# Benchtop water isotope analyser with syringe autosampler gantry

**Who and why**
- Hydrology, climate and food laboratories measure hydrogen and oxygen isotopes in water.
- They want to load samples in the evening and read results in the morning.

**Goals**
- Measure both elements from one injection of 1 µl of liquid water.
- At least 140 vials per unattended run.
- Move the syringe at 400 mm/s across and 200 mm/s vertically, with a tool payload of 0.5 kg.

**Space and mass**
- Bench area 1,200 x 900 mm, height 1,200 mm, at every position of the sampler.
- A 315 x 215 mm laptop must find its place inside that area.
- At most 75 kg in all. No part carried separately may exceed 60 kg.
- The inside must be accessible for service.

**Environment and safety**
- Laboratory at 15 to 30 °C. Room changes must not shift the readings.
- 230 V mains, 180 W steady, without the sampler's own supply.
- IEC 61010-1. The operator can stop all motion by hand, and the syringe must not drop when power fails.

**Must fit**
- 2 ml vials, 11.6 x 32 mm, in racks of microplate footprint, 127.8 x 85.5 mm.
- Syringe: 1.2 µl over 60 mm of plunger travel, barrel 6.6 mm, needle 0.47 x 57 mm.
- Injection septum 11 x 3 mm.
- Dry air by 1/4 inch tube, pump by 3/8 inch tube, IEC C14 mains inlet.

**Volume and cost**
- 150 a year.
- Factory cost €22,000. Tooling made for this product: €25,000 in total.

**Who makes it**
- A small instrument maker with a sheet-metal and machining shop.
- No moulding shop. Two fitters assemble with hand tools and simple jigs.

## Design

## What the brief asks of the machine

Two jobs share one bench: a quiet, warm optical instrument, and a robot that starts and stops all night. Two racks of 54 vials hold 108, which is too few. Three hold 162.

I take 0.1 s to reach full speed, so 4 m/s² across. I estimate 6.7 kg moving along the beam and 6.1 kg moving front to back, payload included.

## Where the sampler stands, and what slides

| Choice | Option | Result |
|---|---|---|
| Place of sampler | Beside the case | 970 + 546 = 1,516 mm wide; the bench gives 1,200 |
| | **On the lid** | Fits the width; the sampler must come off for service |
| Front-to-back motion | Tower runs along a fixed arm | The arm always stands some 260 mm out over the racks |
| | **Whole arm slides** | Draws back from the racks; its tail needs room behind the case |
| Light path | One pass through 600 mm of vapour | 0.6 m of path |
| | **Two mirrors, beams entering off axis** | Many passes in the same length |

The sampler takes the right of the lid, and the laptop the left.

## A cavity that sets the case width

The mirrors stand 600 mm apart in a welded stainless cavity of about 0.9 litre. One microlitre is 56 µmol, which gives about 1.6 mbar of vapour at 45 °C, so it stays dry. Two lasers enter 14 mm off the axis, on opposite sides. A lens gathers the light onto one detector.

The cavity is clamped to a 790 x 200 x 19.05 mm aluminium plate on four rubber isolators against the robot's shocks; how much they let through has to be worked out from their stiffness and load. The plate sits in an 860 mm box lined with 20 mm foam, with 12 mm free at each end. With 0.86 m² of surface and foam of 0.035 W/m K, 30 K above the room costs 0.86 x 1.75 x 30 = 45 W. An 80 W fan heater covers that. Box, fans and wiring aisles make the case 970 x 560 x 280 mm.

## One frame for needle, vials and injector

The beam stands on two legs. Tray and injector hang from the same beam by dovetail clamps, so they keep their place relative to the needle when the sampler is lifted off.

With the arm fully forward, tower, slide and payload (4.3 kg) hang 0.37 m ahead of the beam's rail, and the arm adds a little: about 18 N m. Two size 15 blocks share it, 9 N m each against a static rating of about 45 N m. The arm's two size 12 blocks stand 37 mm apart and see about 0.5 kN each, against roughly 3.9 kN.

| Axis | Travel between stops | Needed | Rated force |
|---|---|---|---|
| X, belt | 426 mm | 6.7 kg x 4 = 27 N, plus friction | 0.32 N m / 6.37 mm = 50 N |
| Y, belt | 258 mm | 6.1 kg x 4 = 24 N, plus friction | 0.25 / 6.37 mm = 39 N |
| Z, belt | 420 mm | 1.5 kg: 15 N weight, 3 N to accelerate | 0.06 x 6.6 x 0.9 / 6.37 mm = 56 N |
| Plunger, Tr6 x 2 screw | 65 mm | held to 20 N by the drive | 2π x 0.3 x 0.05 / 2 mm = 47 N |

The controller stops X, Y and Z 3 mm short of their stops. The Z brake holds 0.1 x 6.6 / 6.37 mm = 104 N at the belt, far above the slide's weight. The plunger's screw locks itself.

## A needle thinner than half a millimetre

With its tip free, a 57 mm needle buckles at about 0.35 N. A sprung guide therefore holds it near the tip, rests on the vial cap and rides up as the needle goes in. With 45 mm free, the needle takes about 4.5 N at first touch, and more as the guide rises. The spring gives 2.4 to 5.7 N over 42 mm. A Hall switch sees the guide lift, which reveals a missing vial or a crash.

In a sideways crash the X drive can push 70 N at the guide's foot. At the cross-pin hole, 23.5 mm above, that is 1.65 N m on at least 4.4 mm³: at most 375 MPa. Hence quenched and tempered 42CrMo4 for the rod. That covers a steady push only: at 400 mm/s the moving 6.7 kg bring another 0.54 J, for which the rod has yet to be worked out.

## What 150 a year and €25,000 of tooling allow

Six extrusion dies (beam, arm, spine, leg, clamp, jaw) are where the tooling money goes. They replace long milling and put screw bosses, cable shelves and dovetails into the section. Moulds for the small plastic parts would compete for the same money, so those parts are printed or machined.

| Pieces | Material | Process, and what it asks |
|---|---|---|
| Case, lid, thermal box | 5052-H32, 2.66 mm | Laser, brake; 3.2 mm inside bends, 16.3 mm on the lid |
| Beam, arm, spine, legs, clamps, jaws | 6063-T6 | Extruded, sawn; rail seats milled against a shoulder |
| End caps, flange, hangers, injector brackets, optical plate | 6061-T6 plate | Laser-cut flat, drilled and tapped |
| Carriage, saddle, slide parts, tray | 6061-T6 | Milled |
| Cavity tube and heads | Stainless 304 | Sawn; turned and milled; welded |
| Injector block | Stainless 304 | Turned, drilled in a jig |
| Guide rod | 42CrMo4 | Turned, keyway milled, ground |
| Needle guides, racks | Acetal | Milled |
| Septum nut | Brass C360 | Turned from hexagon bar |
| Belt clamps, terminal shells, keypad, dial | PA12 | Printed from powder |
| Tower window | PC, 1.52 mm | Laser-cut, bent hot |
| Liners | Foam | Laser-cut |

Motors, guides, belts, lead screw, optics, valves, supplies and computer are bought.

## Wires and tubes that must move

Four like drive boards, one in the beam and three in the tower, are commanded over serial buses. So a single flat cable of seven cores serves the tower. It rolls in the beam's rear channel and again on a shelf in the arm. Mains wires are tied along the case rims, above the low-voltage leads. The inlet tube to the cavity arches over its manifold, so that it gives easily as the plate moves on its isolators.

The terminal's stop key is normally closed and sits in a loop of its own. When the loop opens, a latch removes drive power and the Z brake drops in. The key alone is easily missed in a hurry: it is one of four alike, 22 x 10 mm, some 390 mm behind the front of the case. So the terminal's lead passes through a latching stop button on the lid, 65 mm behind the front, which breaks both cores of the loop.

## Building it, and getting back in

Weld and coat the tub, and fit supplies, computer and valves. Build the cavity, clamp it to its plate, set both in the box and close the box. Bolt the legs and the box of the stop button to the lid and screw the lid down. Build beam, tray, injector, arm and tower as one unit and set it on the legs.

For service, lift the terminal out of its cradle and lay it on the lid, disconnect the lines, undo two jaw screws, take off their jaws and lift the sampler off. Fifteen screws then free the lid.

## Check against the brief

| Target | Verdict |
|---|---|
| Both elements from 1 µl | Syringe holds 1.2 µl; measurement to be tested |
| 140 vials | Met: 162, the rear row 2 mm inside Y's working limit. Results by morning not shown: time per vial to be measured |
| 1,200 x 900 x 1,200 mm | Met: 993 x 817 x 1,060 mm over all positions |
| Laptop | Met: 315 mm wide, on the lid's left half, with 371 mm free beside the stop box |
| Access for service | Met: two jaw screws free the sampler, then 15 screws the lid |
| 75 kg; 60 kg per part | 66 kg and 50 kg estimated; to be weighed |
| 400 and 200 mm/s, 0.5 kg | Drives are rated for it; cycle to be tested |
| Stable from 15 to 30 °C | Heater has reserve; drift to be tested |
| 180 W steady | About 150 W estimated; warm-up goes above 180 W; to be tested |
| IEC 61010-1, stop, no drop | Not yet met: the moving needle has no guard. Stop loop, stop button and brake provided; to be tested |
| Vials, racks, syringe, septum, lines | Met: wells 12 mm for 11.6 mm, racks 127.8 x 85.5 mm, groove 6.8 mm for the 6.6 mm barrel, 65 mm of travel for 60 mm, septum 11 x 3 mm, 1/4 and 3/8 inch unions, C14 inlet |
| €22,000 and €25,000 | Not costed; served by bent sheet, six dies and printed plastics. Pieces and dies need quotes before release |

Weak spots that remain:
- The arm's tail reaches 251 mm behind the lid, so the case cannot stand against a wall.
- The injector lies 1 mm inside the rear working limit, which leaves little to adjust. If the tolerances, still to be summed, exceed that, it must move forward.
- The slides have wipers but no other seal.
- The needle's margin against buckling at first touch depends on the septum. This stays open: the force to pierce vial cap and septum must be measured against the 4.5 N, and the free length cut if it is too high.

## A needle within reach of fingers

There is no guard round the moving needle, whose sprung guide gives way to a finger at 2.4 N. The stop button helps only once someone presses it, so the brief's safety need is missed. Before release the stop loop needs an interlocked guard, which must keep within the brief's limits of space and mass. Still to be worked out are how it opens for the racks, how it clears the arm and the tower, how it comes off for service, and where its switch joins the loop.

design.py (build123d, millimetres) builds the pieces and their assembly, and ends with product, the parts list, where each made piece names the folder of its shop programs. Its other words: bodies: what moves as one, the first standing still; joins: how the copies of a body hold; joints: a tree, each at 0 in the pose drawn; stops: copies that meet at the end of a range; couples: gears, screws, belts and cables; springs: their two ends; cables: drawn only; order: each copy with the way it comes from, and how far; show: about six seconds of the product at work; limbs: a latch, tab or flap that bends as part of its piece; yearly: how many are made in a year; spec: the ratings, loads, sizes and flows of such a product; drives: what moves each axis; tools: tool points with their payload. Part 1 of 6:

FILE: design.py
"""Water isotope analyzer with a Cartesian syringe sampler on its lid."""

import math
from functools import cache

from build123d import *


# ---------------------------------------------------------------- stock and standard parts
SHEET, SHEET_R = 2.66, 3.2  # case and thermal box, and their inside bend radius
THIN, THIN_R = 1.52, 2  # covers
PLATE_3, PLATE_5, PLATE_6, PLATE_10, PLATE_13, PLATE_19 = 3.04, 4.76, 6.35, 9.53, 12.7, 19.05
WALL = 3  # extrusions
UNC_6 = 3.5  # 6-32 UNC
PITCH = {2: 0.4, 2.5: 0.45, 3: 0.5, UNC_6: 0.794, 4: 0.7, 5: 0.8, 6: 1}
CLEARANCE = {2: 2.4, 2.2: 2.7, 2.5: 2.9, 3: 3.4, UNC_6: 4, 4: 4.5, 5: 5.5, 6: 6.6}
COUNTERBORE = {2: 4.3, 2.2: 5, 3: 6, 4: 8, 5: 9.5}
CAP, BUTTON, SUNK, GRUB, TAPPING = "ISO4762", "ISO7380", "ISO10642", "ISO4026", "TAPPING"
HEADS = {  # across, high, key
    CAP: {2: (3.8, 2, 1.5), 2.5: (4.5, 2.5, 2), 3: (5.5, 3, 2.5), 4: (7, 4, 3), 5: (8.5, 5, 4), 6: (10, 6, 5)},
    BUTTON: {2.5: (4.7, 1.4, 1.5), 3: (5.7, 1.65, 2), UNC_6: (6.6, 1.9, 2), 4: (7.6, 2.2, 2.5), 5: (9.5, 2.75, 3), 6: (10.5, 3.3, 4)},
    SUNK: {3: (6.72, 1.86, 2), 4: (8.96, 2.48, 2.5)},
    TAPPING: {2.2: (4.2, 1.8, 1.2)},
}
CLINCH = {3: (4.2, 6.3, 1.5), 4: (5.4, 7.9, 2)}  # hole, body across, body high
PIPE_D, PIPE_PITCH, PIPE_CORE, PORT_DEEP = 9.728, 0.907, 8.8, 8.5  # R1/8 gas ports
PANEL_D, PANEL_PITCH = 12, 1  # M12 x 1 sockets, unions and lamp
SPACER_H, PCB, BOARD_CORNER = 4, 1.6, 2
ACCESS_D, KEY_HOLE_D = 7, 4.5  # holes that let an M3 screw out, or only its key in
CLIP_AXIS, HOLDER_AXIS, HOLDER_SCREW, GLAND_D = 7.3, 9.3, 5, 8  # height of the cable in a clip and in a screwed holder, and the place of its screw; M8 x 1
MAGNET_D, MAGNET_H = 4, 6

# ---------------------------------------------------------------- case, heights from its underside
CASE_X, CASE_Y, CASE_H = 485, 280, 280  # half width, half depth, height
RUBBER_H, RUBBER_X, RUBBER_Y = 6, (-432, 110, 432), (-240, 256)  # the rear feet stand at the bend of the floor, behind the sampler
SEAM, GAP = 238, 0.5
INNER_X, INNER_Y = CASE_X - SHEET, CASE_Y - SHEET
LID_R, LID_PLAY, LID_H = 19, 0.4, CASE_H - SEAM  # the skirt stands on the edge of the walls
LID_SCREW_Z = 246
LID_FRONT_X, LID_REAR_X, LID_SIDE_Y = (-436, -164, 111, 139, 436), (-436, -145, 145, 436), (-231, 0, 231)
RIM_Z, RIM_FLANGE = (218, 263), 18
FLOOR_FLANGE, FLOOR_FLANGE_LEFT = 40, 18.5
CORNER_GAP = 1.5  # the back wall ends short of the left wall, so that both lie on the floor's flanges
PANEL_X, SILL, PANEL_RETURN = 125, 21, 40
POST_X = (105, 146)
HATCH_X, HATCH_Y = (281, 435), (-250, -202)
HATCH_STUDS = 134
STIFFENER_W, STIFFENER_H, STIFFENER_L = 30, 18, 510
FAN_LARGE = dict(size=120, holes=105, y=-209, z=122, guard=11)
FAN_SMALL = dict(size=80, holes=71.5, y=233, z=59, guard=10)
FAN_DEEP, GRILLE_SLOT, GRILLE_PITCH = 25, 5, 8
LAMP_AT, SWITCH_AT, SWITCH_HOLE, SWITCH_POLES = (-436, 201), (436, 203), (13, 19.2), 7.8
INLET_AT, INLET_HOLE = (440, 66), (28, 32)  # IEC 60320 C14 with a fuse drawer
PORTS_X, PORTS_Z = (-430, -250), (54, 88)
HEATER_SOCKET_AT = (440, 150)
VENT, VENT_PITCH = (5, 70), 12

# ---------------------------------------------------------------- thermal box and optics
BOX_X, BOX_Y, BOX_H, BOX_AT_Y = 430, 135, 150, 5
BOX_SPACER_H, BOX_SKIRT, FOAM = 8, 45, 20
ISOLATOR_D, ISOLATOR_H = 25, 25
ISOLATORS = [(x, y) for x in (-340, 340) for y in (-80, 80)]
BENCH_L, BENCH_W = 790, 200
BENCH_TOP = SHEET + ISOLATOR_H + PLATE_19  # above the underside of the box
AXIS_X, AXIS_Y, AXIS_Z = -10, 30, 50  # middle of the cavity on the optical plate
MIRROR_SPACING, MIRROR_D, MIRROR_T = 600, 50.8, 9.5
TUBE_D, TUBE_WALL, TUBE_SHORT = 50.8, 3.175, 32
HEAD_D, HEAD_BOLTS, HEAD_FACE, APERTURE, PORT_Z = 74, 63, 8, 40, -16
HEAD_PILOT, HEAD_PILOT_DEEP, CAP_DOWEL, CAP_DOWEL_HOLE = 55, 2, (3, 10), 3.2  # the pilot centres the launch cap, and the dowel only clocks it
SEAL_BORE, SEAL_CORD, SEAL_GROOVE = 44, 2, (43.6, 49, 1.6)
SEAL_BACK = MIRROR_T + 1.45  # the cushion is squeezed harder than the seal, so the mirror lies on its metal seat
LAUNCH_END, OFF_AXIS = 22, 14
LENS_D, LENS_SEAT, LENS_EDGE, LENS_TUBE_D, LENS_TUBE_END = 40, 26, 3, 54, 70
LENS_R, LENS_CLEAR = 25, 36  # the dome faces the cavity: beams 8 to 16 off the axis land within 1 of the middle of the detector
FILTER_D, FILTER_T, DETECTOR_D, DETECTOR_SEAT, DETECTOR_END, DETECTOR_BOLTS = 25, 3, 14, 65, 76, 33
FILTER_RING_BORE, FILTER_RING_GAP = 21, 1.6
FILTER_SEAT = DETECTOR_SEAT - FILTER_RING_GAP - FILTER_T
SADDLE_X, SADDLE_T, SADDLE_SPLIT, SADDLE_EAR, SADDLE_BOLTS, SADDLE_FEET = 200, 18, 0.3, 12, 35, 52
SINK_AT, SINK_SIZE, LASER_PITCH, LASER_HOLES = (-130, -62), (70, 64, 15), 32, (26, 9)
BOX_HEATER_AT, BOX_HEATER_HOLES, BOX_HEATER_FOOT, HEATER_SPACER = (130, 110), 112, 6, (10, 4.3, 25)  # on the front wall
AIR_PROBE_AT, AIR_PROBE_L, AIR_PROBE_END = (48, 110), 58, 10  # in the air that the heater draws
BOX_CABLE_AT, BOX_CABLE_D = (10, 105), 26
GAS_X = [AXIS_X + way * (MIRROR_SPACING / 2 + PORT_Z) for way in (-1, 1)]
GAS_Y, GAS_Z = 195, SHEET + BOX_SPACER_H + BENCH_TOP + AXIS_Z
VALVE_X, UNION_X = (360, 148, -5), (415, 93, 50)  # sample, dry air, vacuum
UNIONS = {"Sample union": (2.3, 11), "Air union": (4.8, 14), "Pump union": (7.1, 17.5)}  # bore and nut on the outside: 1/8, 1/4 and 3/8 inch tube
VALVE_AXIS, VALVE_SHELF_X, VALVE_SHELF_DROP = 12.5, (-25, 395), 40
LOOP_R, LOOP_PITCH, ARCH_H = 25, 8, 65  # slack in the PTFE tubes
MANIFOLD, MANIFOLD_AT = (28.575, 22.225, 25), (sum(VALVE_X[:2]) / 2, GAS_Y + LOOP_PITCH)
SUPPLY_24 = dict(at=(-300, -208), size=(215, 115, 50), holes=(150, 50))
SUPPLY_12 = dict(at=(-40, -208), size=(159, 97, 38), holes=(120, 50))
COMPUTER = dict(at=(-340, 220), size=(200, 102, 85), holes=(160, 70))
DISK = dict(at=(-140, 214), size=(147, 101.6, 26), holes=(44.45, 95.25), body=10)  # SFF-8301
CONTROL_AT, STANDOFF_H = (270, -205), 10
UNIT_TRAYS = {"Supply tray": dict(x=(-422, 56), y=(-266, -150), screws=(-415, -170, 48)), "Computer tray": dict(x=(-453, -42), y=(161.5, 271), screws=(-447, -222, -49))}
UNIT_TRAY_SCREWS, TRAY_STANDOFF_H = 64, 6
UNIT_Z = TRAY_STANDOFF_H + SHEET
MAINS_Z, MAINS_HOLDERS_X, MAINS_HOLDERS_Y, MAINS_CLIP_Z, MAINS_SLACK_Z = 249, (80, 180, 280, 380), (-170, -60, 50, 160), 135, 100
EARTH_AT, LID_EARTH_Y, BOND_TURNS = (458, 150), 120, (80, 130, 180, 230)  # the lugs for lid, supplies and service panel fan out
EARTH_WASHER_T, LUG_T, EARTH_NUT_H = 0.5, 0.8, 3.2

# These run from buffer to buffer. The controller stops X, Y and Z by OVERRUN short of that; there each home switch has its middle.
X_RANGE, Y_RANGE, Z_RANGE, PLUNGER_RANGE, GUIDE_RANGE = (-67, 359), (-255, 3), (-140, 280), (0, 65), (0, 42)
OVERRUN = 3
# Miniature linear guides: rail wide, high, hole pitch, depth under the screw; block wide, long, high, its holes across and along, and their depth; spare rail at each end
MGN15 = dict(rail=(15, 10, 40, 5.5), block=(32, 42, 16), holes=(25, 20), screw=3, deep=4, span=86, spare=2, travel=X_RANGE)
MGN12_Y = dict(rail=(12, 8, 25, 3.5), block=(27, 35, 13), holes=(20, 15), screw=3, deep=3.5, span=72, spare=2, travel=Y_RANGE)
MGN12_Z = dict(MGN12_Y, travel=Z_RANGE)
MGN7 = dict(rail=(7, 4.8, 15, 2.5), block=(17, 22.5, 8), holes=(12, 8), screw=2, deep=2.5, span=22.5, spare=1, travel=PLUNGER_RANGE)
RAIL_SHOULDER = 1  # milled off each pad, but for the shoulder that the rail is pushed against
BUFFER_D, BUFFER_H, BUFFER_STUD = 8, 12, (4, 5)  # stop posts of Z and plunger
BUMPER_D, BUMPER_H, BUMPER_STUD = 6, 5, (3, 5)  # two at each end of X carriage and Y saddle
SENSOR, SENSOR_SEAT, SENSOR_GAP = (7, 11, 10), 7, 2
# GT2 belts on 20 teeth
TEETH, BELT_PITCH, BELT_W, BELT_T, BELT_BACK, PULLEY_D, FLANGE_D = 20, 2, 6, 1.38, 0.63, 12.22, 16
DEGREES_PER_MM = 360 / (TEETH * BELT_PITCH)
STRAND = PULLEY_D / 2 + BELT_BACK - BELT_T / 2
BELT_OFF, GRIP_SCREW_IN, GRIP_SCREWS, GRIP_L, GRIP_H, GRIP_POCKET, GRIP_TOOTH = 8.4, 5, 12, 24, 14, 3.2, (0.9, 0.6)
IDLER_HALF, IDLER_TOP, LUG_AXIS, LUG_W, LUG_SCREWS = 5, 4.7, 18, 17, 10
# Motors: square, holes, screw, then lengths of flange or gearhead, stack, brake, encoder and shaft
X_MOTOR = dict(square=42, holes=31, screw=3, flange=8, stack=32, brake=0, encoder=13, shaft=19)  # NEMA 17
Y_MOTOR = dict(square=35, holes=26, screw=3, flange=8, stack=29, brake=0, encoder=10, shaft=22)  # NEMA 14
Z_MOTOR = dict(square=28, holes=23, screw=2.5, flange=22, stack=31.5, brake=14, encoder=9, shaft=22)  # NEMA 11, short stack
P_MOTOR = dict(square=35, holes=26, screw=3, flange=7, stack=13, brake=0, encoder=6, shaft=17)  # NEMA 14
PILOT_D, SHAFT_D, SHAFT_FLAT, MOTOR_SLIDE, PULLEY_OUT = 22, 5, 2, 1, 11.4

# ---------------------------------------------------------------- beam: y from its front, z from its underside
BEAM_AT = (213, 135, 521)
BEAM_L, BEAM_W, BEAM_H = 533, 90, 94.5
BEAM_SHELF, BEAM_WEB, BEAM_FLOOR = (65, 71), (64, 67), (6, 10)
DOVETAIL, DOVETAIL_SLOPE = (18, 62), 0.6
BEAM_BOLTS = [(y, z) for y in (6, 84) for z in (10, 88)]
X_RAIL_Y, X_BELT_Y, X_PULLEY_X = 57, 30, 243
X_BELT_Z = BEAM_SHELF[1] + SHEET + IDLER_HALF
BEAM_LAMP_AT, TERMINAL_SOCKET_AT = (259, 25), (-200, 24)
POWER_JACK_AT, DATA_SOCKET_AT = (36, 48), (-90, 24)
X_SWITCH_Y, SWITCH_LEAD_AT, TENSIONER_SLIDE = 16.5, (190, 17.5), 2
BOARD_TRAY_L, BOARD_TRAY_Y, BOARD_TRAY_UP = 276, (11.5, 63), 24
CARRIAGE_X = 67
CARRIAGE_HALF, CARRIAGE_Y, CARRIAGE_T, CARRIAGE_H, CARRIAGE_POST = 48.5, (12.5, 77.5), 5.5, 9.6, (9, 9)
POSTS_Y, CARRIAGE_GRIP, X_BUMPERS_Y, RUNNING_GAP, SADDLE_RELIEF = (31.5, 73), 3, (47, 60), 2, 2.5
CARRIAGE_Z = BEAM_SHELF[1] + MGN15["block"][2]
RIBBON_W, RIBBON_SLIT, RIBBON_Y, RIBBON_LOW, RIBBON_HIGH = 7, 1.2, 78, 21.5, 73  # seven cores of 1, side by side along y
CHUTE_L, CHUTE_WALL, CHUTE_R = 8, 1.5, 5  # the guide of the flat cable
CHUTE_HOLE = ((15, 33), (RIBBON_Y - 5.5, RIBBON_Y + 6.5))  # in the saddle; it lets a PH plug of seven poles through
LIP_CUT_W, LIP_CUT_FLOOR = RIBBON_W + 1 + 2 * (CHUTE_WALL + RUNNING_GAP), 80
RIBBON_HOLE_AT, RIBBON_HOLDER_X = (-25, 24), 10
CLAMP_W, CLAMP_H, CLAMP_Y, CLAMP_SCREW_Z, CLAW = 34, 16, (15, 71), -7, 5
JAW_FRONT = 3.5
LEG_X, LEG_Y, LEG_W, LEG_D, LEG_BOLTS = (-23, 452), 172, 28, 60, (17, 28)
FOOT_Y, FOOT_W, FOOT_H, PAD_D, PAD_H, PAD_Y = (-31, 247), 30, 13, 22, 6, (-14, 228)
FOOT_Z = RUBBER_H + CASE_H + PAD_H
LEG_H = BEAM_AT[2] - CLAMP_H - FOOT_Z - FOOT_H
SIDE_SCREWS_Y = (37, 62)
SIDE_PINS_Y, SIDE_PIN = (22, 49.5), (4, 16)  # they carry the moment of the tray

# ---------------------------------------------------------------- arm: y from its front end, z from its underside
BUMPER_STROKE = 3  # left between tower and beam where the bumpers of Y touch, for them to give
TOWER_BACK, ARM_Z = BEAM_AT[1] - Y_RANGE[1] - BUMPER_STROKE, 623
ARM_L, ARM_HALF, ARM_H, ARM_PAD, ARM_PAD_X = 382, 39, 55, 45.5, (-23, 15)
ARM_BOLTS = [(x, z) for x in (-33.5, 33.5) for z in (5.5, 49.5)]
Y_BLOCKS_Y, Y_MOTOR_Y, Y_POST_X, SADDLE_BASE, SADDLE_L = 47.5, 363, (-15, 15), 4.8, 100
Y_BELT_X, Y_BELT_Z = Y_POST_X[0] - BELT_OFF, 26.5
Y_PLATE_FRONT, Y_PLATE_GRIP, Y_TAKE_UP = Y_MOTOR["square"] / 2, 5.5, 1.5
Y_POST_ENDS = (BUMPER_H + Y_RANGE[1] - Y_BLOCKS_Y, Y_MOTOR_Y - Y_PLATE_FRONT - BUMPER_H + Y_RANGE[0] - Y_BLOCKS_Y)
Y_EAR_X, Y_EAR_RAMP, Y_MAGNET_AT, Y_SWITCH_X, Y_BUMPERS_Z = -19.2, (14, 26), (-16, 31), -18, (14, 22)
ARM_CABLE_AT, BUSH_D, RIBBON_BUSH_D = (26, 29), 11, 17
ARM_SHELF_X, ARM_SHELF_Z, ARM_HOLDERS_Y, ARM_HOLDER_Z, SADDLE_CLIP_AT = 22, (6, 8), (45, 110, 175, 245, 315), 39, (77, 4)
TOWER_DOWELS, TOWER_DOWEL = [(-20, 27.5), (33.5, 15)], (4, 12)
DIAMOND_D, DIAMOND_H, DIAMOND_LAND, DIAMOND_ANGLE = 3.97, 4, 1.2, 60  # the head of the second of these pins

# ---------------------------------------------------------------- tower: x from the needle, y from its back, z from its lower end
NEEDLE_X, NEEDLE_Y, TOWER_Z, TOWER_H = 69, -55, 510, 543
TOWER_X, TOWER_WING, TOWER_FLANGE, TOWER_NOSE, NOSE_X = (-42, 69), -71, -27, -86, 32.5
TOWER_PAD, TOWER_PAD_HALF, STOP_PAD_X = -6, 9, -26.3
TOWER_BOLTS = [(-38, -5), (64, -5), (33.5, -68.5)]
COVER_X, COVER_BACK, COVER_CORNER, COVER_CROWN, COVER_BOW = -40.3, -21.5, -91, -98, 150
WINDOW_Z, COVER_SCREW_Y, COVER_PLAY = (5, 233), -78, 0.3
FINGER_Z, FINGER_W, FINGER_DEEP = 153, 24, 4  # the notch at the left edge of the window
Z_MOTOR_Z, DRIVE_BOARDS_Z, DRIVE_BOARD_Y, BOARD_RIB = 527.5, (248, 352, 456), -49, 5.5
WING_CLIP_AT = (35.5, TOWER_WING + 6.5, sum(DRIVE_BOARDS_Z[:2]) / 2)

# ---------------------------------------------------------------- Z slide: from the needle's axis and the plate's lower edge
SLIDE_Z, SLIDE_X, SLIDE_H, Z_BLOCKS_Z, Z_GRIP_Z, RIBBON_CLIP_Z = 545, (-34, 43), 196, 153, 162, 156
SLIDE_BACK = TOWER_PAD - MGN12_Z["block"][2] - NEEDLE_Y
SLIDE_FRONT = SLIDE_BACK - PLATE_6
Z_BELT_X = SLIDE_X[1] + THIN + BELT_OFF
Z_BELT_Y = NEEDLE_Y + SLIDE_BACK - PLATE_6 / 2 + GRIP_SCREW_IN - STRAND
Z_DOG_X, Z_DOG_Z, Z_SWITCH_X = -30.3, 130, 22.5
SCREW_Y, SCREW_D, SCREW_LEAD = 12, 6, 2  # Tr6 x 2
SHELF_Z, SHELF_T, SHELF_EARS, SHELF_EAR_T, SHELF_H = 164, 6.5, (18, 26), 5, 26
COUPLING_Z, COUPLING_H, COUPLING_D = 143, 19, 14
SLIDER_Z, SLIDER_X, SLIDER_FRONT, SLIDER_WING, P_RAIL_X, P_MAGNET_Y = 50, 11, -7, 4, -21, 18
NUT_D, NUT_FLANGE, NUT_SCREWS = 10, (22, 10, 3.5), 16
CHUCK_D, CHUCK_Z, BUTTON_D, BUTTON_Z = 12.2, 21, 6, (25, 29)
SEAT_X, SEAT_FRONT, SEAT_H = (-33, 16), -8, 14
HOLDER_X, HOLDER_BACK, HOLDER_H, HOLDER_LIP, HOLDER_POCKET = (-26, 8), 19, 69, (15, 2.5), (13.2, 22)
BARREL_D, BARREL_END, BARREL_FLANGE, NEEDLE_D, NEEDLE_L = 6.6, -59, (11, 2), 0.47, 57  # gauge 26s microlitre syringe
SYRINGE_UL, SYRINGE_SCALE = 1.2, 60
LATCH_X, LATCH_D, LATCH_H, THUMB_L = 11, 10, 4, 8
ROD_AT, ROD_D, ROD_TOP, ROD_SHOULDER, ROD_END, ROD_PIN_Z = (-16, 10.5), 6, -10, -90, -111.5, -25
ROD_SEAT_D, GUIDE_PIN, KEYWAY_W, KEYWAY_FLOOR = 4.5, (2.5, 10), 2.55, 1.7  # the floor counts from the rod's axis
ROD_MAGNET_Z, ROD_MAGNET_H, ROD_NOTCH, ROD_NOTCH_FLOOR, GUIDE_SENSOR_GAP = -15.5, 2, 7, 0.5, 3  # 60 mT at the face of the switch
GUIDE_SWITCH_Y = ROD_AT[1] + ROD_MAGNET_H + GUIDE_SENSOR_GAP + SENSOR[2]
SWITCH_POCKET, SWITCH_BRACKET_T, SWITCH_BRACKET_H, SWITCH_BRACKET_SCREWS = (12.5, 8.5, 3.6), 4, 9, 8
GUIDE_W, GUIDE_CONE, GUIDE_UPPER, GUIDE_LOWER, GUIDE_TIP, NEEDLE_WAY = 10, (8.6, 12, 11.5), -97, (-108, -104), -118, 1.4
GUIDE_CUP, GUIDE_SPIGOT, GUIDE_KEY, GUIDE_KEY_Z = (7.4, 12), (7, 1), (1.5, 8), -94.5  # the cup rides up over the end of the barrel
SLEEVE_D, SPRING_CAP_D, SPRING_CAP_BORE, COLLAR_D, COLLAR_H = 8, 8.5, 6.8, 11, 2
SPRING = dict(wire=0.5, outer=5.5, active_coils=56, free_length=109, fitted_length=78)  # 2.4 to 5.7 N

# ---------------------------------------------------------------- tray, injector, terminal, laptop
TRAY_AT, TRAY_HALF, TRAY_Y, TRAY_H, TRAY_FLOOR = (122.5, -48, 384), 71.5, (-137, 146), 17, 5
TRAY_LAP, TRAY_LAP_H, TRAY_RECESS, CLIP_X, CLIP_T = 50, 9, 4, 26, 0.46
RACK_L, RACK_W, RACK_H, RACK_PITCH = 127.8, 85.5, 22, 86  # ANSI/SLAS microplate footprint
RACK_R, RACK_KEY, RACK_NOSE = 5, 7, 3  # the cut corner marks well 1
WELL_D, WELL_PITCH, WELLS, WELL_FLOOR = 12, 13.5, (9, 6), 2  # for 2 mL vials, 11.6 x 32
RACK_FLUTE, RACK_FLUTE_W, RACK_FLUTE_H = [(-3.5 * WELL_PITCH, -RACK_W / 2 - out) for out in (4, 1)], 6, 17
HANGER_BACK, HANGER_FRONT = 208, 145
INJECTOR_AT, INJECTOR_SIDE, INJECTOR_WALL, INJECTOR_H, INJECTOR_CAP = (337.75, 73, 368), 50.8, 3.175, 80, 3
INJECTOR_BLOCK, INJECTOR_BLOCK_D, INJECTOR_SPIGOT, NECK_TOP, INJECTOR_PORT_Z, INJECTOR_LEAD_Z = (24, 63), 38, 66, 88, 53, 17.5
NUT_Z, NUT_AF, SEPTUM_D, SEPTUM_T = (80.5, 97), 14.287, 11, 3
CARTRIDGE_D, CUT_OUT_D, POCKET_DEEP = 6.35, 6.5, 20  # the cut-out is a fuse of 4 x 11 with one lead folded back, all in an insulating sleeve
STRAP_Z, CROSS_BAR_AT = 70, (132, 394)
TERMINAL_AT, TERMINAL_TILT = (-145, 115, 550), 72
TERMINAL_W, TERMINAL_L, TERMINAL_T, TERMINAL_SPLIT, SHELL = 75, 164, 22, -14, 2.2
SCREEN_W, SCREEN_H, SCREEN_Y = 56, 72, 35
KEY_W, KEY_H, KEY_X, KEY_Y, KEY_SWITCH_H, DIAL_Y, DIAL_D = 22, 10, 16, (-13, -26), 5, -47, 38
DIAL_UNDER, DIAL_HUB_END, DIAL_BORE, DIAL_SHAFT_H, TERMINAL_LEAD_Z = 1.2, -5.4, 5.9, 12, -8
BOOT_NECK, BOOT_RIBS, BOOT_PITCH, BOOT_FLANGE = 6.6, 6, 3, 1
TERMINAL_BOARD_Z, TERMINAL_BOARD_Y, TERMINAL_TOP_BOLTS = -14, -29, [(-28, 77), (28, 77)]
LAPTOP_AT, LAPTOP_W, LAPTOP_D, LAPTOP_ANGLE = (-285.5, -145), 315, 215, 46
STOP_AT, STOP_SIZE, STOP_HOLES = (-80, -215), (68, 68, 50), 50  # the stop button, at the front of the lid beside the laptop
STOP_GLAND, STOP_LEAD_Z, STOP_LEADS_X = 10, 12, (-10, 10)  # leads from the terminal and to the beam

# ---------------------------------------------------------------- boards: size, screw holes, and where each plug stands
CONTROL_BOARD = dict(size=(160, 100), holes=[(x, y) for x in (-75, 75) for y in (-45, 45)] + [(4, 34), (4, -45)], plugs={
    "supply": (-70, -22), "lamp": (-72, 0), "fans": (-72, 14), "computer": (-72, 30), "laser 1": (-56, 43), "laser 2": (-38, 43),
    "gas probe": (-22, 43), "air probe": (-14.5, 43), "detector": (-6, 43), "pressure": (10, 43), "box heater": (30, 42), "box fan": (42, 43), "injector": (56, 42),
    "valve 1": (73, 24), "valve 2": (73, 4), "valve 3": (73, -16)})
PREAMP_BOARD = dict(size=(42, 42), holes=[(x, y) for x in (-DETECTOR_BOLTS / 2, DETECTOR_BOLTS / 2) for y in (-DETECTOR_BOLTS / 2, DETECTOR_BOLTS / 2)], plugs={"signal": (0, -15)})
SAMPLER_BOARD = dict(size=(120, 48), holes=[(x, y) for x in (-55, 55) for y in (-19, 19)], plugs={
    "supply": (52, -6), "data": (52, 8), "lamp": (38, -19), "terminal": (-54, 0), "x bus": (-34, -19), "head bus": (-34, 19)})
DRIVE_BOARD = dict(size=(100, 34), holes=[(x, y) for x in (-46, 46) for y in (-13, 13)], plugs={
    "bus in": (-32, 13.2), "bus out": (-32, -13.2), "motor": (27, 13.2), "encoder": (34, -13.2), "home": (46.2, 0), "guide": (20, -13.2), "brake": (8, 13.2)})
TERMINAL_BOARD = dict(size=(70, 100), holes=[(x, y) for x in (-31.5, 31.5) for y in (-43, 21)], plugs={"bus": (0, -42), "screen": (0, 42)})


# ================================================================ layout: the place of every copy
# Turns that point a piece's own z axis the named way.
DOWN, FRONT, BACK, LEFT, RIGHT = Rot(180, 0, 0), Rot(90, 0, 0), Rot(-90, 0, 0), Rot(0, -90, 0), Rot(0, 90, 0)
AT, COPIES, SCREWS, CLINCHED = {}, {}, {}, []  # by the name of a set of copies: its places, its copies' names, its screw
PLACES, BODIES, STANDARD = {}, {}, {}  # by piece: its places; by body: its copies; by piece: the standard part that it is
SCREW_NAMES = {CAP: "Cap screw", BUTTON: "Button screw", SUNK: "Sunk screw", GRUB: "Set screw", TAPPING: "Tapping screw"}
MAGNET_OVER = SENSOR[2] + SENSOR_GAP + MAGNET_H  # from the foot of a switch to the floor of its magnet's pocket


def place(name, places, body="frame", piece=None):
    """Notes where a set of copies stands, and on which body. The piece has the set's name unless it is given."""
    piece = piece or name
    for at in places if isinstance(places, list) else [places]:
        PLACES.setdefault(piece, []).append(at)
        copy = f"{piece}-{len(PLACES[piece])}"
        AT.setdefault(name, []).append(at)
        COPIES.setdefault(name, []).append(copy)
        BODIES.setdefault(body, []).append(copy)


def screw(name, standard, d, length, seats, body="frame", black=False):
    """Notes a set of screws; at each seat z points out of the work."""
    size = f"{'' if standard == TAPPING else 'M'}{d}x{length}"
    piece = f"{SCREW_NAMES[standard]} {size}{' black' * black}"
    SCREWS[name] = (standard, d, length)
    STANDARD[piece] = {"bought": f"{standard} {size}", "finish": "blackened steel" if black else "stainless steel"}
    place(name, seats, body, piece)


def clinch(name, sheet, screws, grip, only=slice(None)):
    """Notes the clinch nuts, pressed into sheet, that take those screws behind grip of material."""
    CLINCHED.append((name, sheet))
    place(name, [seat * Pos(0, 0, -grip) * DOWN for seat in AT[screws][only]], piece=f"Clinch nut M{SCREWS[screws][1]}")


def about(size, middle=0):
    return middle - size / 2, middle + size / 2


def grid(across, along):
    return [Pos(x * across / 2, y * along / 2) for x in (-1, 1) for y in (-1, 1)]


def pair(apart):
    return [Pos(-apart / 2, 0), Pos(apart / 2, 0)]


def rail_length(guide):
    return guide["span"] + 2 * guide["spare"] + guide["travel"][1] - guide["travel"][0]


def rail_holes(guide):
    pitch = guide["rail"][2]
    count = int((rail_length(guide) - 10) // pitch) + 1
    return [Pos((k - (count - 1) / 2) * pitch, 0) for k in range(count)]


def linear_guide(axis, guide, rail, blocks, fixed, moving):
    """A rail along its own x with its blocks and screws."""
    apart = guide["span"] - guide["block"][1]
    place(f"{axis} rail", rail, fixed)
    place(f"{axis} block", [rail * Pos(blocks, 0) * p for p in (pair(apart) if apart else [Pos()])], moving)
    screw(f"{axis} rail screw", CAP, guide["screw"], {15: 10, 12: 8, 7: 6}[guide["rail"][0]], [rail * p * Pos(0, 0, guide["rail"][3]) for p in rail_holes(guide)], fixed)


def hall_switch(axis, switch, fixed, magnet, moving, piece="Magnet"):
    """A switch on its foot, and the magnet that passes it, on the floor of its pocket."""
    place(f"{axis} home switch", switch, fixed, "Home switch")
    screw(f"{axis} switch screw", CAP, 2.5, 10, switch * Pos(0, 0, SENSOR_SEAT), fixed)
    place(f"{axis} magnet", magnet, moving, piece)


def cable_holders(name, places, wall, body="frame"):
    """Holders that are screwed on from the far side of a wall."""
    place(f"{name} holder", places, body, "Cable holder")
    screw(f"{name} holder screw", SUNK, 3, 6, [at * Pos(HOLDER_SCREW, 0, -wall) * DOWN for at in places], body)


def block_seats(axis, guide, grip):
    return [block * p * Pos(0, 0, guide["block"][2] + grip) for block in AT[f"{axis} block"] for p in grid(*guide["holes"][::-1])]


def servo(axis, motor, face, grip, fixed, rotor):
    """A motor whose shaft leaves face along z, screwed through grip of plate."""
    for part in ("motor flange", "motor", "encoder", *["brake"] * bool(motor["brake"])):
        place(f"{axis} {part}", face, fixed)
    place(f"{axis} motor shaft", face, rotor)
    screw(f"{axis} motor screw", CAP, motor["screw"], 10, [face * p * Pos(0, 0, grip) for p in grid(motor["holes"], motor["holes"])], fixed)


def belt_drive(axis, pulley, idler, belt, grip, fixed, moving, through=0, bolt=None):
    """Pulley, idler, belt and belt clamp. The hub of the pulley and the screw of the idler lie toward their +z."""
    key = axis.lower()
    place(f"{axis} pulley", pulley, f"{key} rotor", "Pulley")
    screw(f"{axis} pulley screw", GRUB, 3, 5, pulley * Pos(SHAFT_FLAT + 5, 0, 7.3) * RIGHT, f"{key} rotor")
    place(f"{axis} idler hub", idler, fixed, "Idler hub")
    place(f"{axis} idler", idler, f"{key} idler", "Idler")
    place(f"{axis} belt", belt, fixed)
    place(f"{axis} belt clamp", grip, moving, "Belt clamp")
    pockets = [grip * Pos(0, -GRIP_SCREW_IN, GRIP_H - GRIP_POCKET) * p for p in pair(GRIP_SCREWS)]
    if through:
        place(f"{axis} clamp nut", pockets, moving, "Clamp nut")
        screw(f"{axis} clamp screw", *bolt, [at * Pos(0, 0, GRIP_POCKET - GRIP_H - through) * DOWN for at in pockets], moving)
    else:
        screw(f"{axis} clamp screw", CAP, 3, 20, pockets, moving)


def board(name, layout, at, body="frame", piece=None):
    place(name, at, body, piece)
    return [at * Pos(*hole) for hole in layout["holes"]]


# ---- case
CASE = Pos(0, 0, RUBBER_H)
for piece in ("Case floor", "Front wall", "Back wall"):
    place(piece, CASE)
place("Service panel", CASE * Pos(CASE_X, -CASE_Y))
place("Panel post", CASE * Pos(0, -INNER_Y))
place("Front rim", CASE * Pos(0, -INNER_Y, RIM_Z[0]))
place("Rear rim", CASE * Pos(0, INNER_Y, RIM_Z[0]) * Rot(0, 0, 180))
place("Left rim", CASE * Pos(-INNER_X, 0, RIM_Z[0]) * Rot(0, 0, -90))
place("Right rim", CASE * Pos(INNER_X, 0, RIM_Z[0]) * Rot(0, 0, 90))
LID = CASE * Pos(0, 0, CASE_H)
place("Lid", LID)
place("Lid corner", [LID * Pos(x * (CASE_X + LID_PLAY - LID_R), y * (CASE_Y + LID_PLAY - LID_R)) * Rot(0, 0, 90 * k) for k, (x, y) in enumerate(((1, 1), (-1, 1), (-1, -1), (1, -1)))])
place("Lid stiffener", [LID * Pos(x, 0, -SHEET) for x in LEG_X[::-1]])
HATCH = LID * Pos(sum(HATCH_X) / 2, sum(HATCH_Y) / 2)
place("Hatch", HATCH)
place("Hatch ledge", HATCH * Pos(0, 0, -SHEET))
for side, turn, seats in (("Front", FRONT, [(x, -CASE_Y - LID_PLAY) for x in LID_FRONT_X]), ("Rear", BACK, [(x, CASE_Y + LID_PLAY) for x in LID_REAR_X]),
                          ("Left", LEFT, [(-CASE_X - LID_PLAY, y) for y in LID_SIDE_Y]), ("Right", RIGHT, [(CASE_X + LID_PLAY, y) for y in LID_SIDE_Y])):
    screw(f"{side} lid screw", SUNK, 3, 8, [CASE * Pos(*p, LID_SCREW_Z) * turn for p in seats], black=True)
    clinch(f"{side} rim nut", f"{side} rim", f"{side} lid screw", 2 * SHEET + LID_PLAY)
screw("Panel screw", SUNK, 3, 8, [CASE * Pos(x, -CASE_Y, z) * FRONT for x, z in ((133, 227), (133, 136), (133, 48), (149, 29), (305, 29), (461, 29))]
      + [CASE * Pos(CASE_X, -254, z) * RIGHT for z in (29, 227)], black=True)
clinch("Panel top nut", "Front rim", "Panel screw", 2 * SHEET, slice(0, 1))
clinch("Panel post nut", "Panel post", "Panel screw", 2 * SHEET, slice(1, 3))
clinch("Panel floor nut", "Case floor", "Panel screw", 2 * SHEET, slice(3, 7))
clinch("Panel side nut", "Right rim", "Panel screw", 2 * SHEET, slice(7, 8))
place("Rubber foot", [CASE * Pos(x, y) * DOWN for x in RUBBER_X for y in RUBBER_Y])
screw("Rubber foot screw", BUTTON, 4, 8, [at * Pos(0, 0, 3) for at in AT["Rubber foot"]])
clinch("Rubber foot nut", "Case floor", "Rubber foot screw", 3 + SHEET)
for size, fan in (("Large", FAN_LARGE), ("Small", FAN_SMALL)):
    wall = CASE * Pos(-CASE_X, fan["y"], fan["z"]) * LEFT
    place(f"{size} fan guard", wall)
    place(f"{size} fan", wall * Pos(0, 0, -SHEET))
    screw(f"{size} fan screw", BUTTON, 4, 12, [wall * p * Pos(0, 0, 3) for p in grid(fan["holes"], fan["holes"])], black=True)
place("Lamp", CASE * Pos(LAMP_AT[0], -CASE_Y, LAMP_AT[1]) * FRONT)
place("Lamp lens", AT["Lamp"][0])
place("Mains switch", CASE * Pos(SWITCH_AT[0], -CASE_Y, SWITCH_AT[1]) * FRONT)
place("Mains inlet", CASE * Pos(INLET_AT[0], CASE_Y, INLET_AT[1]) * BACK)
screw("Inlet screw", BUTTON, 3, 8, [AT["Mains inlet"][0] * p * Pos(0, 0, 3) for p in pair(40)])
clinch("Inlet nut", "Back wall", "Inlet screw", 3 + SHEET)
place("Heater socket", CASE * Pos(HEATER_SOCKET_AT[0], CASE_Y, HEATER_SOCKET_AT[1]) * BACK, piece="Socket")
for piece, x in zip(UNIONS, UNION_X):
    place("Gas union", CASE * Pos(x, CASE_Y, GAS_Z) * BACK, piece=piece)
place("Panel nut", [at * Pos(0, 0, -SHEET) * DOWN for at in AT["Lamp"] + AT["Heater socket"] + AT["Gas union"]])
place("Main earth stud", CASE * Pos(*EARTH_AT))
place("Panel earth stud", CASE * Pos(CASE_X, -254, 130) * LEFT * Rot(0, 0, 90), piece="Earth stud")
place("Lid earth stud", AT["Lid stiffener"][0] * Pos(0, LID_EARTH_Y) * DOWN, piece="Earth stud")
for name in ("Main", "Panel", "Lid"):
    for part, z in (("washer", 0), ("lug", EARTH_WASHER_T), ("nut", EARTH_WASHER_T + LUG_T)):
        place(f"{name} earth {part}", AT[f"{name} earth stud"][0] * Pos(0, 0, SHEET + z), piece=f"Earth {part}")
BOND = AT["Main earth nut"][0] * Pos(0, 0, EARTH_NUT_H)
place("Bond lug", [BOND * Pos(0, 0, k * LUG_T) * Rot(0, 0, turn) for k, turn in enumerate(BOND_TURNS)], piece="Earth lug")
for part, z in (("washer", 0), ("nut", EARTH_WASHER_T)):
    place(f"Bond {part}", BOND * Pos(0, 0, len(BOND_TURNS) * LUG_T + z), piece=f"Earth {part}")
for part, z in (("stud", 0), ("washer", 2 * SHEET), ("nut", 2 * SHEET + EARTH_WASHER_T)):  # they hold the hatch over the mains switch shut, and earth it
    place(f"Hatch {part}", [HATCH * p * DOWN * Pos(0, 0, z) for p in pair(HATCH_STUDS)], piece=f"Earth {part}")
for piece, tray in UNIT_TRAYS.items():  # the units are screwed to their trays on the bench, and the trays to the floor from above
    place(piece, CASE * Pos(0, 0, TRAY_STANDOFF_H))
    posts = [CASE * Pos(x, y) for x in tray["screws"] for y in about(UNIT_TRAY_SCREWS, sum(tray["y"]) / 2)]
    place("Unit standoff", posts, piece="Tray standoff")
    screw(f"{piece} screw", CAP, 3, 8, [at * Pos(0, 0, UNIT_Z) for at in posts])
for piece, unit in (("24 V supply", SUPPLY_24), ("12 V supply", SUPPLY_12), ("Computer", COMPUTER)):
    place(piece, CASE * Pos(*unit["at"], UNIT_Z))
    screw(f"{piece} screw", BUTTON, 4, 8, [AT[piece][0] * p * Pos(0, 0, -SHEET) * DOWN for p in grid(*unit["holes"])])
place("Disk", CASE * Pos(*DISK["at"], UNIT_Z))
place("Disk screw", [AT["Disk"][0] * p * Pos(0, 0, -SHEET) * DOWN for p in grid(*DISK["holes"])])
SCREWS["Disk screw"] = (BUTTON, UNC_6, 6.35)
holes = board("Control board", CONTROL_BOARD, CASE * Pos(*CONTROL_AT, STANDOFF_H))
place("Control standoff", [hole * Pos(0, 0, -STANDOFF_H) for hole in holes])
screw("Control board screw", CAP, 3, 6, [hole * Pos(0, 0, PCB) for hole in holes])
cable_holders("Front rim", [CASE * Pos(x, SHEET - INNER_Y, MAINS_Z) * BACK for x in MAINS_HOLDERS_X], SHEET)
cable_holders("Right rim", [CASE * Pos(INNER_X - SHEET, y, MAINS_Z) * LEFT * Rot(0, 0, 90) for y in MAINS_HOLDERS_Y], SHEET)
place("Panel clip", CASE * Pos(SWITCH_AT[0], -INNER_Y, MAINS_CLIP_Z) * BACK * Rot(0, 0, 90), piece="Cable clip")

# ---- valves
VALVE_SHELF = CASE * Pos(0, INNER_Y, GAS_Z - VALVE_AXIS)
place("Valve shelf", VALVE_SHELF)
screw("Valve shelf screw", BUTTON, 4, 8, [VALVE_SHELF * Pos(x, SHEET, -28) * BACK for x in (10, 190, 370)])
clinch("Valve shelf nut", "Valve shelf", "Valve shelf screw", 2 * SHEET)
place("Valve", [CASE * Pos(x, GAS_Y, GAS_Z - VALVE_AXIS) for x in VALVE_X])
place("Manifold", CASE * Pos(*MANIFOLD_AT, GAS_Z - VALVE_AXIS) * Rot(0, 0, 180))
screw("Valve screw", CAP, 3, 8, [at * Pos(s * 8, s * 7.5, -SHEET) * DOWN for at in AT["Valve"] for s in (-1, 1)])
screw("Manifold screw", CAP, 3, 6, [AT["Manifold"][0] * Pos(x, 7, -SHEET) * DOWN for x in (-8, 8)])
place("Manifold fitting", [AT["Manifold"][0] * Pos(x, y, VALVE_AXIS) * turn for x, y, turn in ((-MANIFOLD[0] / 2, 0, LEFT), (MANIFOLD[0] / 2, 0, RIGHT), (0, -MANIFOLD[1] / 2, FRONT))], piece="Tube fitting")

# ---- thermal box and optics
BOX = CASE * Pos(0, BOX_AT_Y, SHEET + BOX_SPACER_H)
BENCH = BOX * Pos(0, 0, BENCH_TOP)
CAVITY = BENCH * Pos(AXIS_X, AXIS_Y, AXIS_Z)
INPUT, OUTPUT = CAVITY * Pos(-MIRROR_SPACING / 2, 0) * LEFT, CAVITY * Pos(MIRROR_SPACING / 2, 0) * RIGHT
FOAM_X, FOAM_Y, FOAM_H = BOX_X - SHEET, BOX_Y - SHEET, BOX_H - SHEET - FOAM
place("Thermal box", BOX)
place("Box lid", BOX * Pos(0, 0, BOX_H + FOAM + SHEET))
place("Box spacer", [BOX * Pos(*p, -BOX_SPACER_H) for p in ISOLATORS])
place("Isolator", [BOX * Pos(*p, SHEET) for p in ISOLATORS])
place("Box stud", [BOX * Pos(*p, -BOX_SPACER_H - SHEET) for p in ISOLATORS])  # spacer and box drop over it, and the isolator is its nut
screw("Box lid screw", BUTTON, 4, 8, [BOX * Pos(x, way * (BOX_Y + LID_PLAY + SHEET), BOX_H - 11) * turn for way, turn in ((-1, FRONT), (1, BACK)) for x in (-380, 380)])
clinch("Box lid nut", "Thermal box", "Box lid screw", 2 * SHEET + LID_PLAY)
place("Floor foam", BOX * Pos(0, 0, SHEET))
place("Lid foam", BOX * Pos(0, 0, BOX_H))
place("Front foam", BOX * Pos(0, -FOAM_Y, SHEET + FOAM) * BACK * Rot(0, 0, 180))
place("Rear foam", BOX * Pos(0, FOAM_Y, SHEET + FOAM) * FRONT)
place("End foam", [BOX * Rot(0, 0, a) * Pos(0, FOAM_X, SHEET + FOAM) * FRONT for a in (90, -90)])
place("Box grommet", BOX * Pos(BOX_CABLE_AT[0], -BOX_Y, BOX_CABLE_AT[1]) * FRONT)
place("Tube grommet", [CASE * Pos(x, BOX_AT_Y + BOX_Y, GAS_Z) * BACK for x in GAS_X])
place("Optical plate", BENCH)
screw("Optical plate screw", CAP, 6, 25, [BENCH * Pos(*p) for p in ISOLATORS])
place("Cavity tube", CAVITY)
place("Cavity head", [INPUT, OUTPUT])
place("Mirror", [INPUT, OUTPUT])
place("Mirror seal", [end * Pos(0, 0, -SEAL_GROOVE[2] / 2) for end in (INPUT, OUTPUT)], piece="O-ring")
place("Mirror cushion", [end * Pos(0, 0, (MIRROR_T + SEAL_BACK) / 2) for end in (INPUT, OUTPUT)], piece="O-ring")
place("Cap dowel", INPUT * Pos(HEAD_BOLTS / 2, 0, HEAD_FACE - CAP_DOWEL[1] / 2))
place("Launch cap", INPUT)
place("Lens tube", OUTPUT)
HEAD_SEATS = [Rot(0, 0, 45 + 90 * k) * Pos(HEAD_BOLTS / 2, 0) for k in range(4)]
screw("Launch cap screw", CAP, 4, 20, [INPUT * p * Pos(0, 0, LAUNCH_END) for p in HEAD_SEATS])
screw("Lens tube screw", CAP, 4, 16, [OUTPUT * p * Pos(0, 0, HEAD_FACE + 10) for p in HEAD_SEATS])
place("Collimator", [INPUT * Rot(0, 0, a) * Pos(0, OFF_AXIS, LAUNCH_END) for a in (0, 180)])
screw("Collimator screw", CAP, 3, 10, [at * p * Pos(0, 0, 5) for at in AT["Collimator"] for p in pair(32)])
place("Lens", OUTPUT * Pos(0, 0, LENS_SEAT + LENS_EDGE) * DOWN)
place("Lens spacer", OUTPUT)
place("Band filter", OUTPUT * Pos(0, 0, FILTER_SEAT))
place("Filter ring", OUTPUT * Pos(0, 0, DETECTOR_SEAT - FILTER_RING_GAP / 2))  # presses filter, spacer and lens onto their seats
place("Detector cap", OUTPUT)
place("Detector", OUTPUT * Pos(0, 0, DETECTOR_END))
holes = board("Preamplifier board", PREAMP_BOARD, OUTPUT * Pos(0, 0, DETECTOR_END + SPACER_H))
place("Preamplifier spacer", [hole * Pos(0, 0, -SPACER_H) for hole in holes], piece="Board spacer")
screw("Detector screw", CAP, 3, 16, [hole * Pos(0, 0, PCB) for hole in holes])
place("Cavity fitting", [end * Pos(0, HEAD_D / 2, PORT_Z) * BACK for end in (INPUT, OUTPUT)], piece="Tube fitting")
place("Pressure sensor", OUTPUT * Pos(0, -HEAD_D / 2, PORT_Z) * FRONT)
place("Gas probe", INPUT * Pos(0, -HEAD_D / 2, PORT_Z) * FRONT)
place("Saddle", [CAVITY * p for p in pair(2 * SADDLE_X)])
place("Saddle cap", AT["Saddle"])
screw("Saddle screw", CAP, 5, 20, [at * Pos(0, y, SADDLE_EAR - AXIS_Z) for at in AT["Saddle"] for y in (-SADDLE_FEET, SADDLE_FEET)])
screw("Saddle cap screw", CAP, 5, 20, [at * Pos(0, y, SADDLE_EAR) for at in AT["Saddle"] for y in (-SADDLE_BOLTS, SADDLE_BOLTS)])
SINK = BENCH * Pos(*SINK_AT)
place("Laser sink", SINK)
screw("Laser sink screw", CAP, 4, 20, [SINK * p * Pos(0, 0, SINK_SIZE[2] - 4.5) for p in pair(SINK_SIZE[0] - 14)])
place("Laser", [SINK * Pos(0, y * LASER_PITCH / 2, SINK_SIZE[2]) for y in (-1, 1)])
screw("Laser screw", CAP, 2.5, 6, [at * p * Pos(0, 0, 1.5) for at in AT["Laser"] for p in grid(*LASER_HOLES)])
HEATER_WALL = BOX * Pos(BOX_HEATER_AT[0], -FOAM_Y, BOX_HEATER_AT[1]) * BACK  # the heater hangs on nylon spacers through the foam, clear of the sprung plate
place("Heater spacer", [HEATER_WALL * p for p in pair(BOX_HEATER_HOLES)])
place("Box heater", HEATER_WALL * Pos(0, 0, HEATER_SPACER[2]))
screw("Box heater screw", CAP, 4, 35, [at * Pos(0, 0, -SHEET) * DOWN for at in AT["Heater spacer"]])
place("Air probe", BOX * Pos(AIR_PROBE_AT[0], -BOX_Y, AIR_PROBE_AT[1]) * FRONT)

# ---- legs and clamps
BEAM = Pos(*BEAM_AT)
HANGER_X = [TRAY_AT[0] + way * (TRAY_HALF - PLATE_10 / 2) for way in (-1, 1)]
BRACKET_X = INJECTOR_AT[0] - INJECTOR_SIDE / 2  # inner face of the injector's bracket
place("Foot", [Pos(x, LEG_Y, FOOT_Z) for x in LEG_X])
place("Foot pad", [Pos(x, y, FOOT_Z - PAD_H) for x in LEG_X for y in PAD_Y])
screw("Foot bolt", CAP, 5, 20, [Pos(x, y, FOOT_Z - PAD_H - 2 * SHEET - 1) * DOWN for x in LEG_X for y in PAD_Y])
place("Foot washer", [at * Pos(0, 0, -1) for at in AT["Foot bolt"]])
place("Leg", [Pos(x, LEG_Y, FOOT_Z + FOOT_H) for x in LEG_X])
screw("Foot screw", CAP, 4, 16, [at * p * Pos(0, 0, 4.5) * DOWN for at in AT["Foot"] for p in grid(*LEG_BOLTS)])
place("Leg clamp", [Pos(x, *BEAM_AT[1:]) for x in LEG_X])
screw("Leg screw", CAP, 4, 20, [at * p * Pos(0, 0, LEG_H + CLAMP_H - 5) for at in AT["Leg"] for p in grid(*LEG_BOLTS)])
place("Hanger clamp", [Pos(x, *BEAM_AT[1:]) for x in (HANGER_X[0] + (PLATE_10 + CLAMP_W) / 2, HANGER_X[1] - (PLATE_10 + CLAMP_W) / 2, BRACKET_X + CLAMP_W / 2)])
place("Clamp jaw", AT["Leg clamp"] + AT["Hanger clamp"])
screw("Jaw screw", CAP, 5, 20, [at * Pos(0, JAW_FRONT + 5, CLAMP_SCREW_Z) * FRONT for at in AT["Clamp jaw"]])

# ---- beam and X axis
place("Beam", BEAM)
place("Left beam cap", BEAM * Pos(-BEAM_L / 2 - PLATE_6, 0))
place("Right beam cap", BEAM * Pos(BEAM_L / 2, 0))
for side, way, turn in (("Left", -1, LEFT), ("Right", 1, RIGHT)):
    screw(f"{side} cap screw", SUNK, 4, 16, [BEAM * Pos(way * (BEAM_L / 2 + PLATE_6), *p) * turn for p in BEAM_BOLTS])
for piece, y, thick in (("Beam cover", 18, THIN), ("Rail cover", 52, PLATE_3)):
    place(piece, BEAM * Pos(0, 0, BEAM_H))
    screw(f"{piece} screw", BUTTON, 3, 8, [BEAM * Pos(0, y, BEAM_H + thick) * p for p in pair(BEAM_L + PLATE_6)])
place("Beam lamp", BEAM * Pos(BEAM_LAMP_AT[0], WALL, BEAM_LAMP_AT[1]) * FRONT * Pos(0, 0, -1))

place("Terminal socket", BEAM * Pos(TERMINAL_SOCKET_AT[0], BEAM_W, TERMINAL_SOCKET_AT[1]) * BACK, piece="Socket")
place("Data socket", BEAM * Pos(DATA_SOCKET_AT[0], BEAM_W, DATA_SOCKET_AT[1]) * BACK, piece="Socket")
place("Web bush", [at * Pos(0, 0, BEAM_WEB[1] - BEAM_W) for at in AT["Terminal socket"] + AT["Data socket"]], piece="Cable bush")
place("Lead bush", BEAM * Pos(*SWITCH_LEAD_AT, BEAM_SHELF[1]))
place("Hole plug", BEAM * Pos(RIBBON_HOLE_AT[0], BEAM_W, RIBBON_HOLE_AT[1]) * BACK)
place("Ribbon bush", AT["Hole plug"][0] * Pos(0, 0, BEAM_WEB[1] - BEAM_W))
cable_holders("Beam", [BEAM * Pos(RIBBON_HOLDER_X, BEAM_W - WALL, RIBBON_LOW) * FRONT], WALL)
place("Terminal plug", AT["Terminal socket"], piece="Plug")
place("Data plug", AT["Data socket"], piece="Plug")
place("Heater plug", AT["Heater socket"], piece="Plug")
place("Power jack", BEAM * Pos(BEAM_L / 2 + PLATE_6, *POWER_JACK_AT) * RIGHT)
BOARD_TRAY = BEAM * Pos(BEAM_L / 2, sum(BOARD_TRAY_Y) / 2, BEAM_FLOOR[1] + GAP)
place("Board tray", BOARD_TRAY)
screw("Board tray screw", SUNK, 3, 10, [BOARD_TRAY * Pos(PLATE_6, y, BOARD_TRAY_UP - 8) * RIGHT for y in (-14, 14)])
clinch("Board tray nut", "Board tray", "Board tray screw", PLATE_6 + THIN)
holes = board("Sampler board", SAMPLER_BOARD, BOARD_TRAY * Pos(-105, 0, TRAY_STANDOFF_H)) + board("X drive", DRIVE_BOARD, BOARD_TRAY * Pos(-222, 0, TRAY_STANDOFF_H) * Rot(0, 0, 180), piece="Drive board")
place("Tray standoff", [hole * Pos(0, 0, -TRAY_STANDOFF_H) for hole in holes])
screw("Beam board screw", CAP, 3, 6, [hole * Pos(0, 0, PCB) for hole in holes])
CARRIAGE = Pos(CARRIAGE_X, BEAM_AT[1], BEAM_AT[2] + CARRIAGE_Z)
linear_guide("X", MGN15, BEAM * Pos(0, X_RAIL_Y, BEAM_SHELF[1]), CARRIAGE_X - BEAM_AT[0], "frame", "carriage")
X_HOME = Pos(CARRIAGE_X, BEAM_AT[1] + X_SWITCH_Y, BEAM_AT[2] + BEAM_SHELF[1])
hall_switch("X", X_HOME * Pos(X_RANGE[1] - OVERRUN, 0), "frame", X_HOME * Pos(0, 0, MAGNET_OVER) * DOWN, "carriage")
place("X bumper", [CARRIAGE * Pos(way * CARRIAGE_HALF, y, CARRIAGE_T / 2) * turn for way, turn in ((-1, LEFT), (1, RIGHT)) for y in X_BUMPERS_Y], "carriage", "Bumper")
servo("X", X_MOTOR, BEAM * Pos(-X_PULLEY_X, X_BELT_Y, BEAM_SHELF[0]), BEAM_SHELF[1] - BEAM_SHELF[0], "frame", "x rotor")
belt = BEAM * Pos(0, X_BELT_Y, X_BELT_Z)
belt_drive("X", belt * Pos(-X_PULLEY_X, 0) * DOWN, belt * Pos(X_PULLEY_X, 0), belt, CARRIAGE * Pos(0, X_BELT_Y + STRAND) * Rot(0, 180, 0), "frame", "carriage", CARRIAGE_GRIP, (BUTTON, 3, 16))
place("X tensioner", BEAM * Pos(X_PULLEY_X, X_BELT_Y, BEAM_SHELF[1]))
screw("Tensioner screw", CAP, 3, 8, [AT["X tensioner"][0] * Pos(15, y, SHEET) for y in (-11, 1)])
screw("X idler screw", BUTTON, 4, 16, AT["X idler"][0] * Pos(0, 0, IDLER_TOP))
clinch("X idler nut", "X tensioner", "X idler screw", IDLER_TOP + IDLER_HALF + SHEET)
place("X carriage", CARRIAGE, "carriage")
screw("X block screw", BUTTON, 3, 6, block_seats("X", MGN15, CARRIAGE_GRIP), "carriage")
POSTS = [(x, y) for x in about(2 * CARRIAGE_HALF - CARRIAGE_POST[0]) for y in POSTS_Y]
BETWEEN_POSTS = (POSTS_Y[0] + CARRIAGE_POST[1] / 2, POSTS_Y[1] - CARRIAGE_POST[1] / 2)
place("Y saddle", CARRIAGE * Pos(0, 0, CARRIAGE_H), "carriage")
screw("Y saddle screw", SUNK, 4, 12, [CARRIAGE * Pos(*p, CARRIAGE_H + SADDLE_BASE) for p in POSTS], "carriage")

# ---- arm and Y axis
ARM = Pos(CARRIAGE_X, TOWER_BACK + PLATE_13, ARM_Z)
Y_POST_Y = ARM.position.Y + Y_BLOCKS_Y - BEAM_AT[1]
Y_POST_H = ARM_Z + ARM_PAD - MGN12_Y["block"][2] - AT["Y saddle"][0].position.Z
place("Arm", ARM, "arm")
place("Arm flange", ARM, "arm")
place("Arm cap", ARM * Pos(0, ARM_L), "arm")
screw("Arm flange screw", SUNK, 4, 25, [ARM * Pos(x, -PLATE_13, z) * FRONT for x, z in ARM_BOLTS], "arm")
screw("Arm cap screw", SUNK, 4, 12, [ARM * Pos(x, ARM_L + PLATE_5, z) * BACK for x, z in ARM_BOLTS], "arm")
shift = -sum(Y_RANGE) / 2
linear_guide("Y", MGN12_Y, ARM * Pos(0, Y_BLOCKS_Y + shift, ARM_PAD) * Rot(0, 0, 90) * DOWN, -shift, "arm", "carriage")
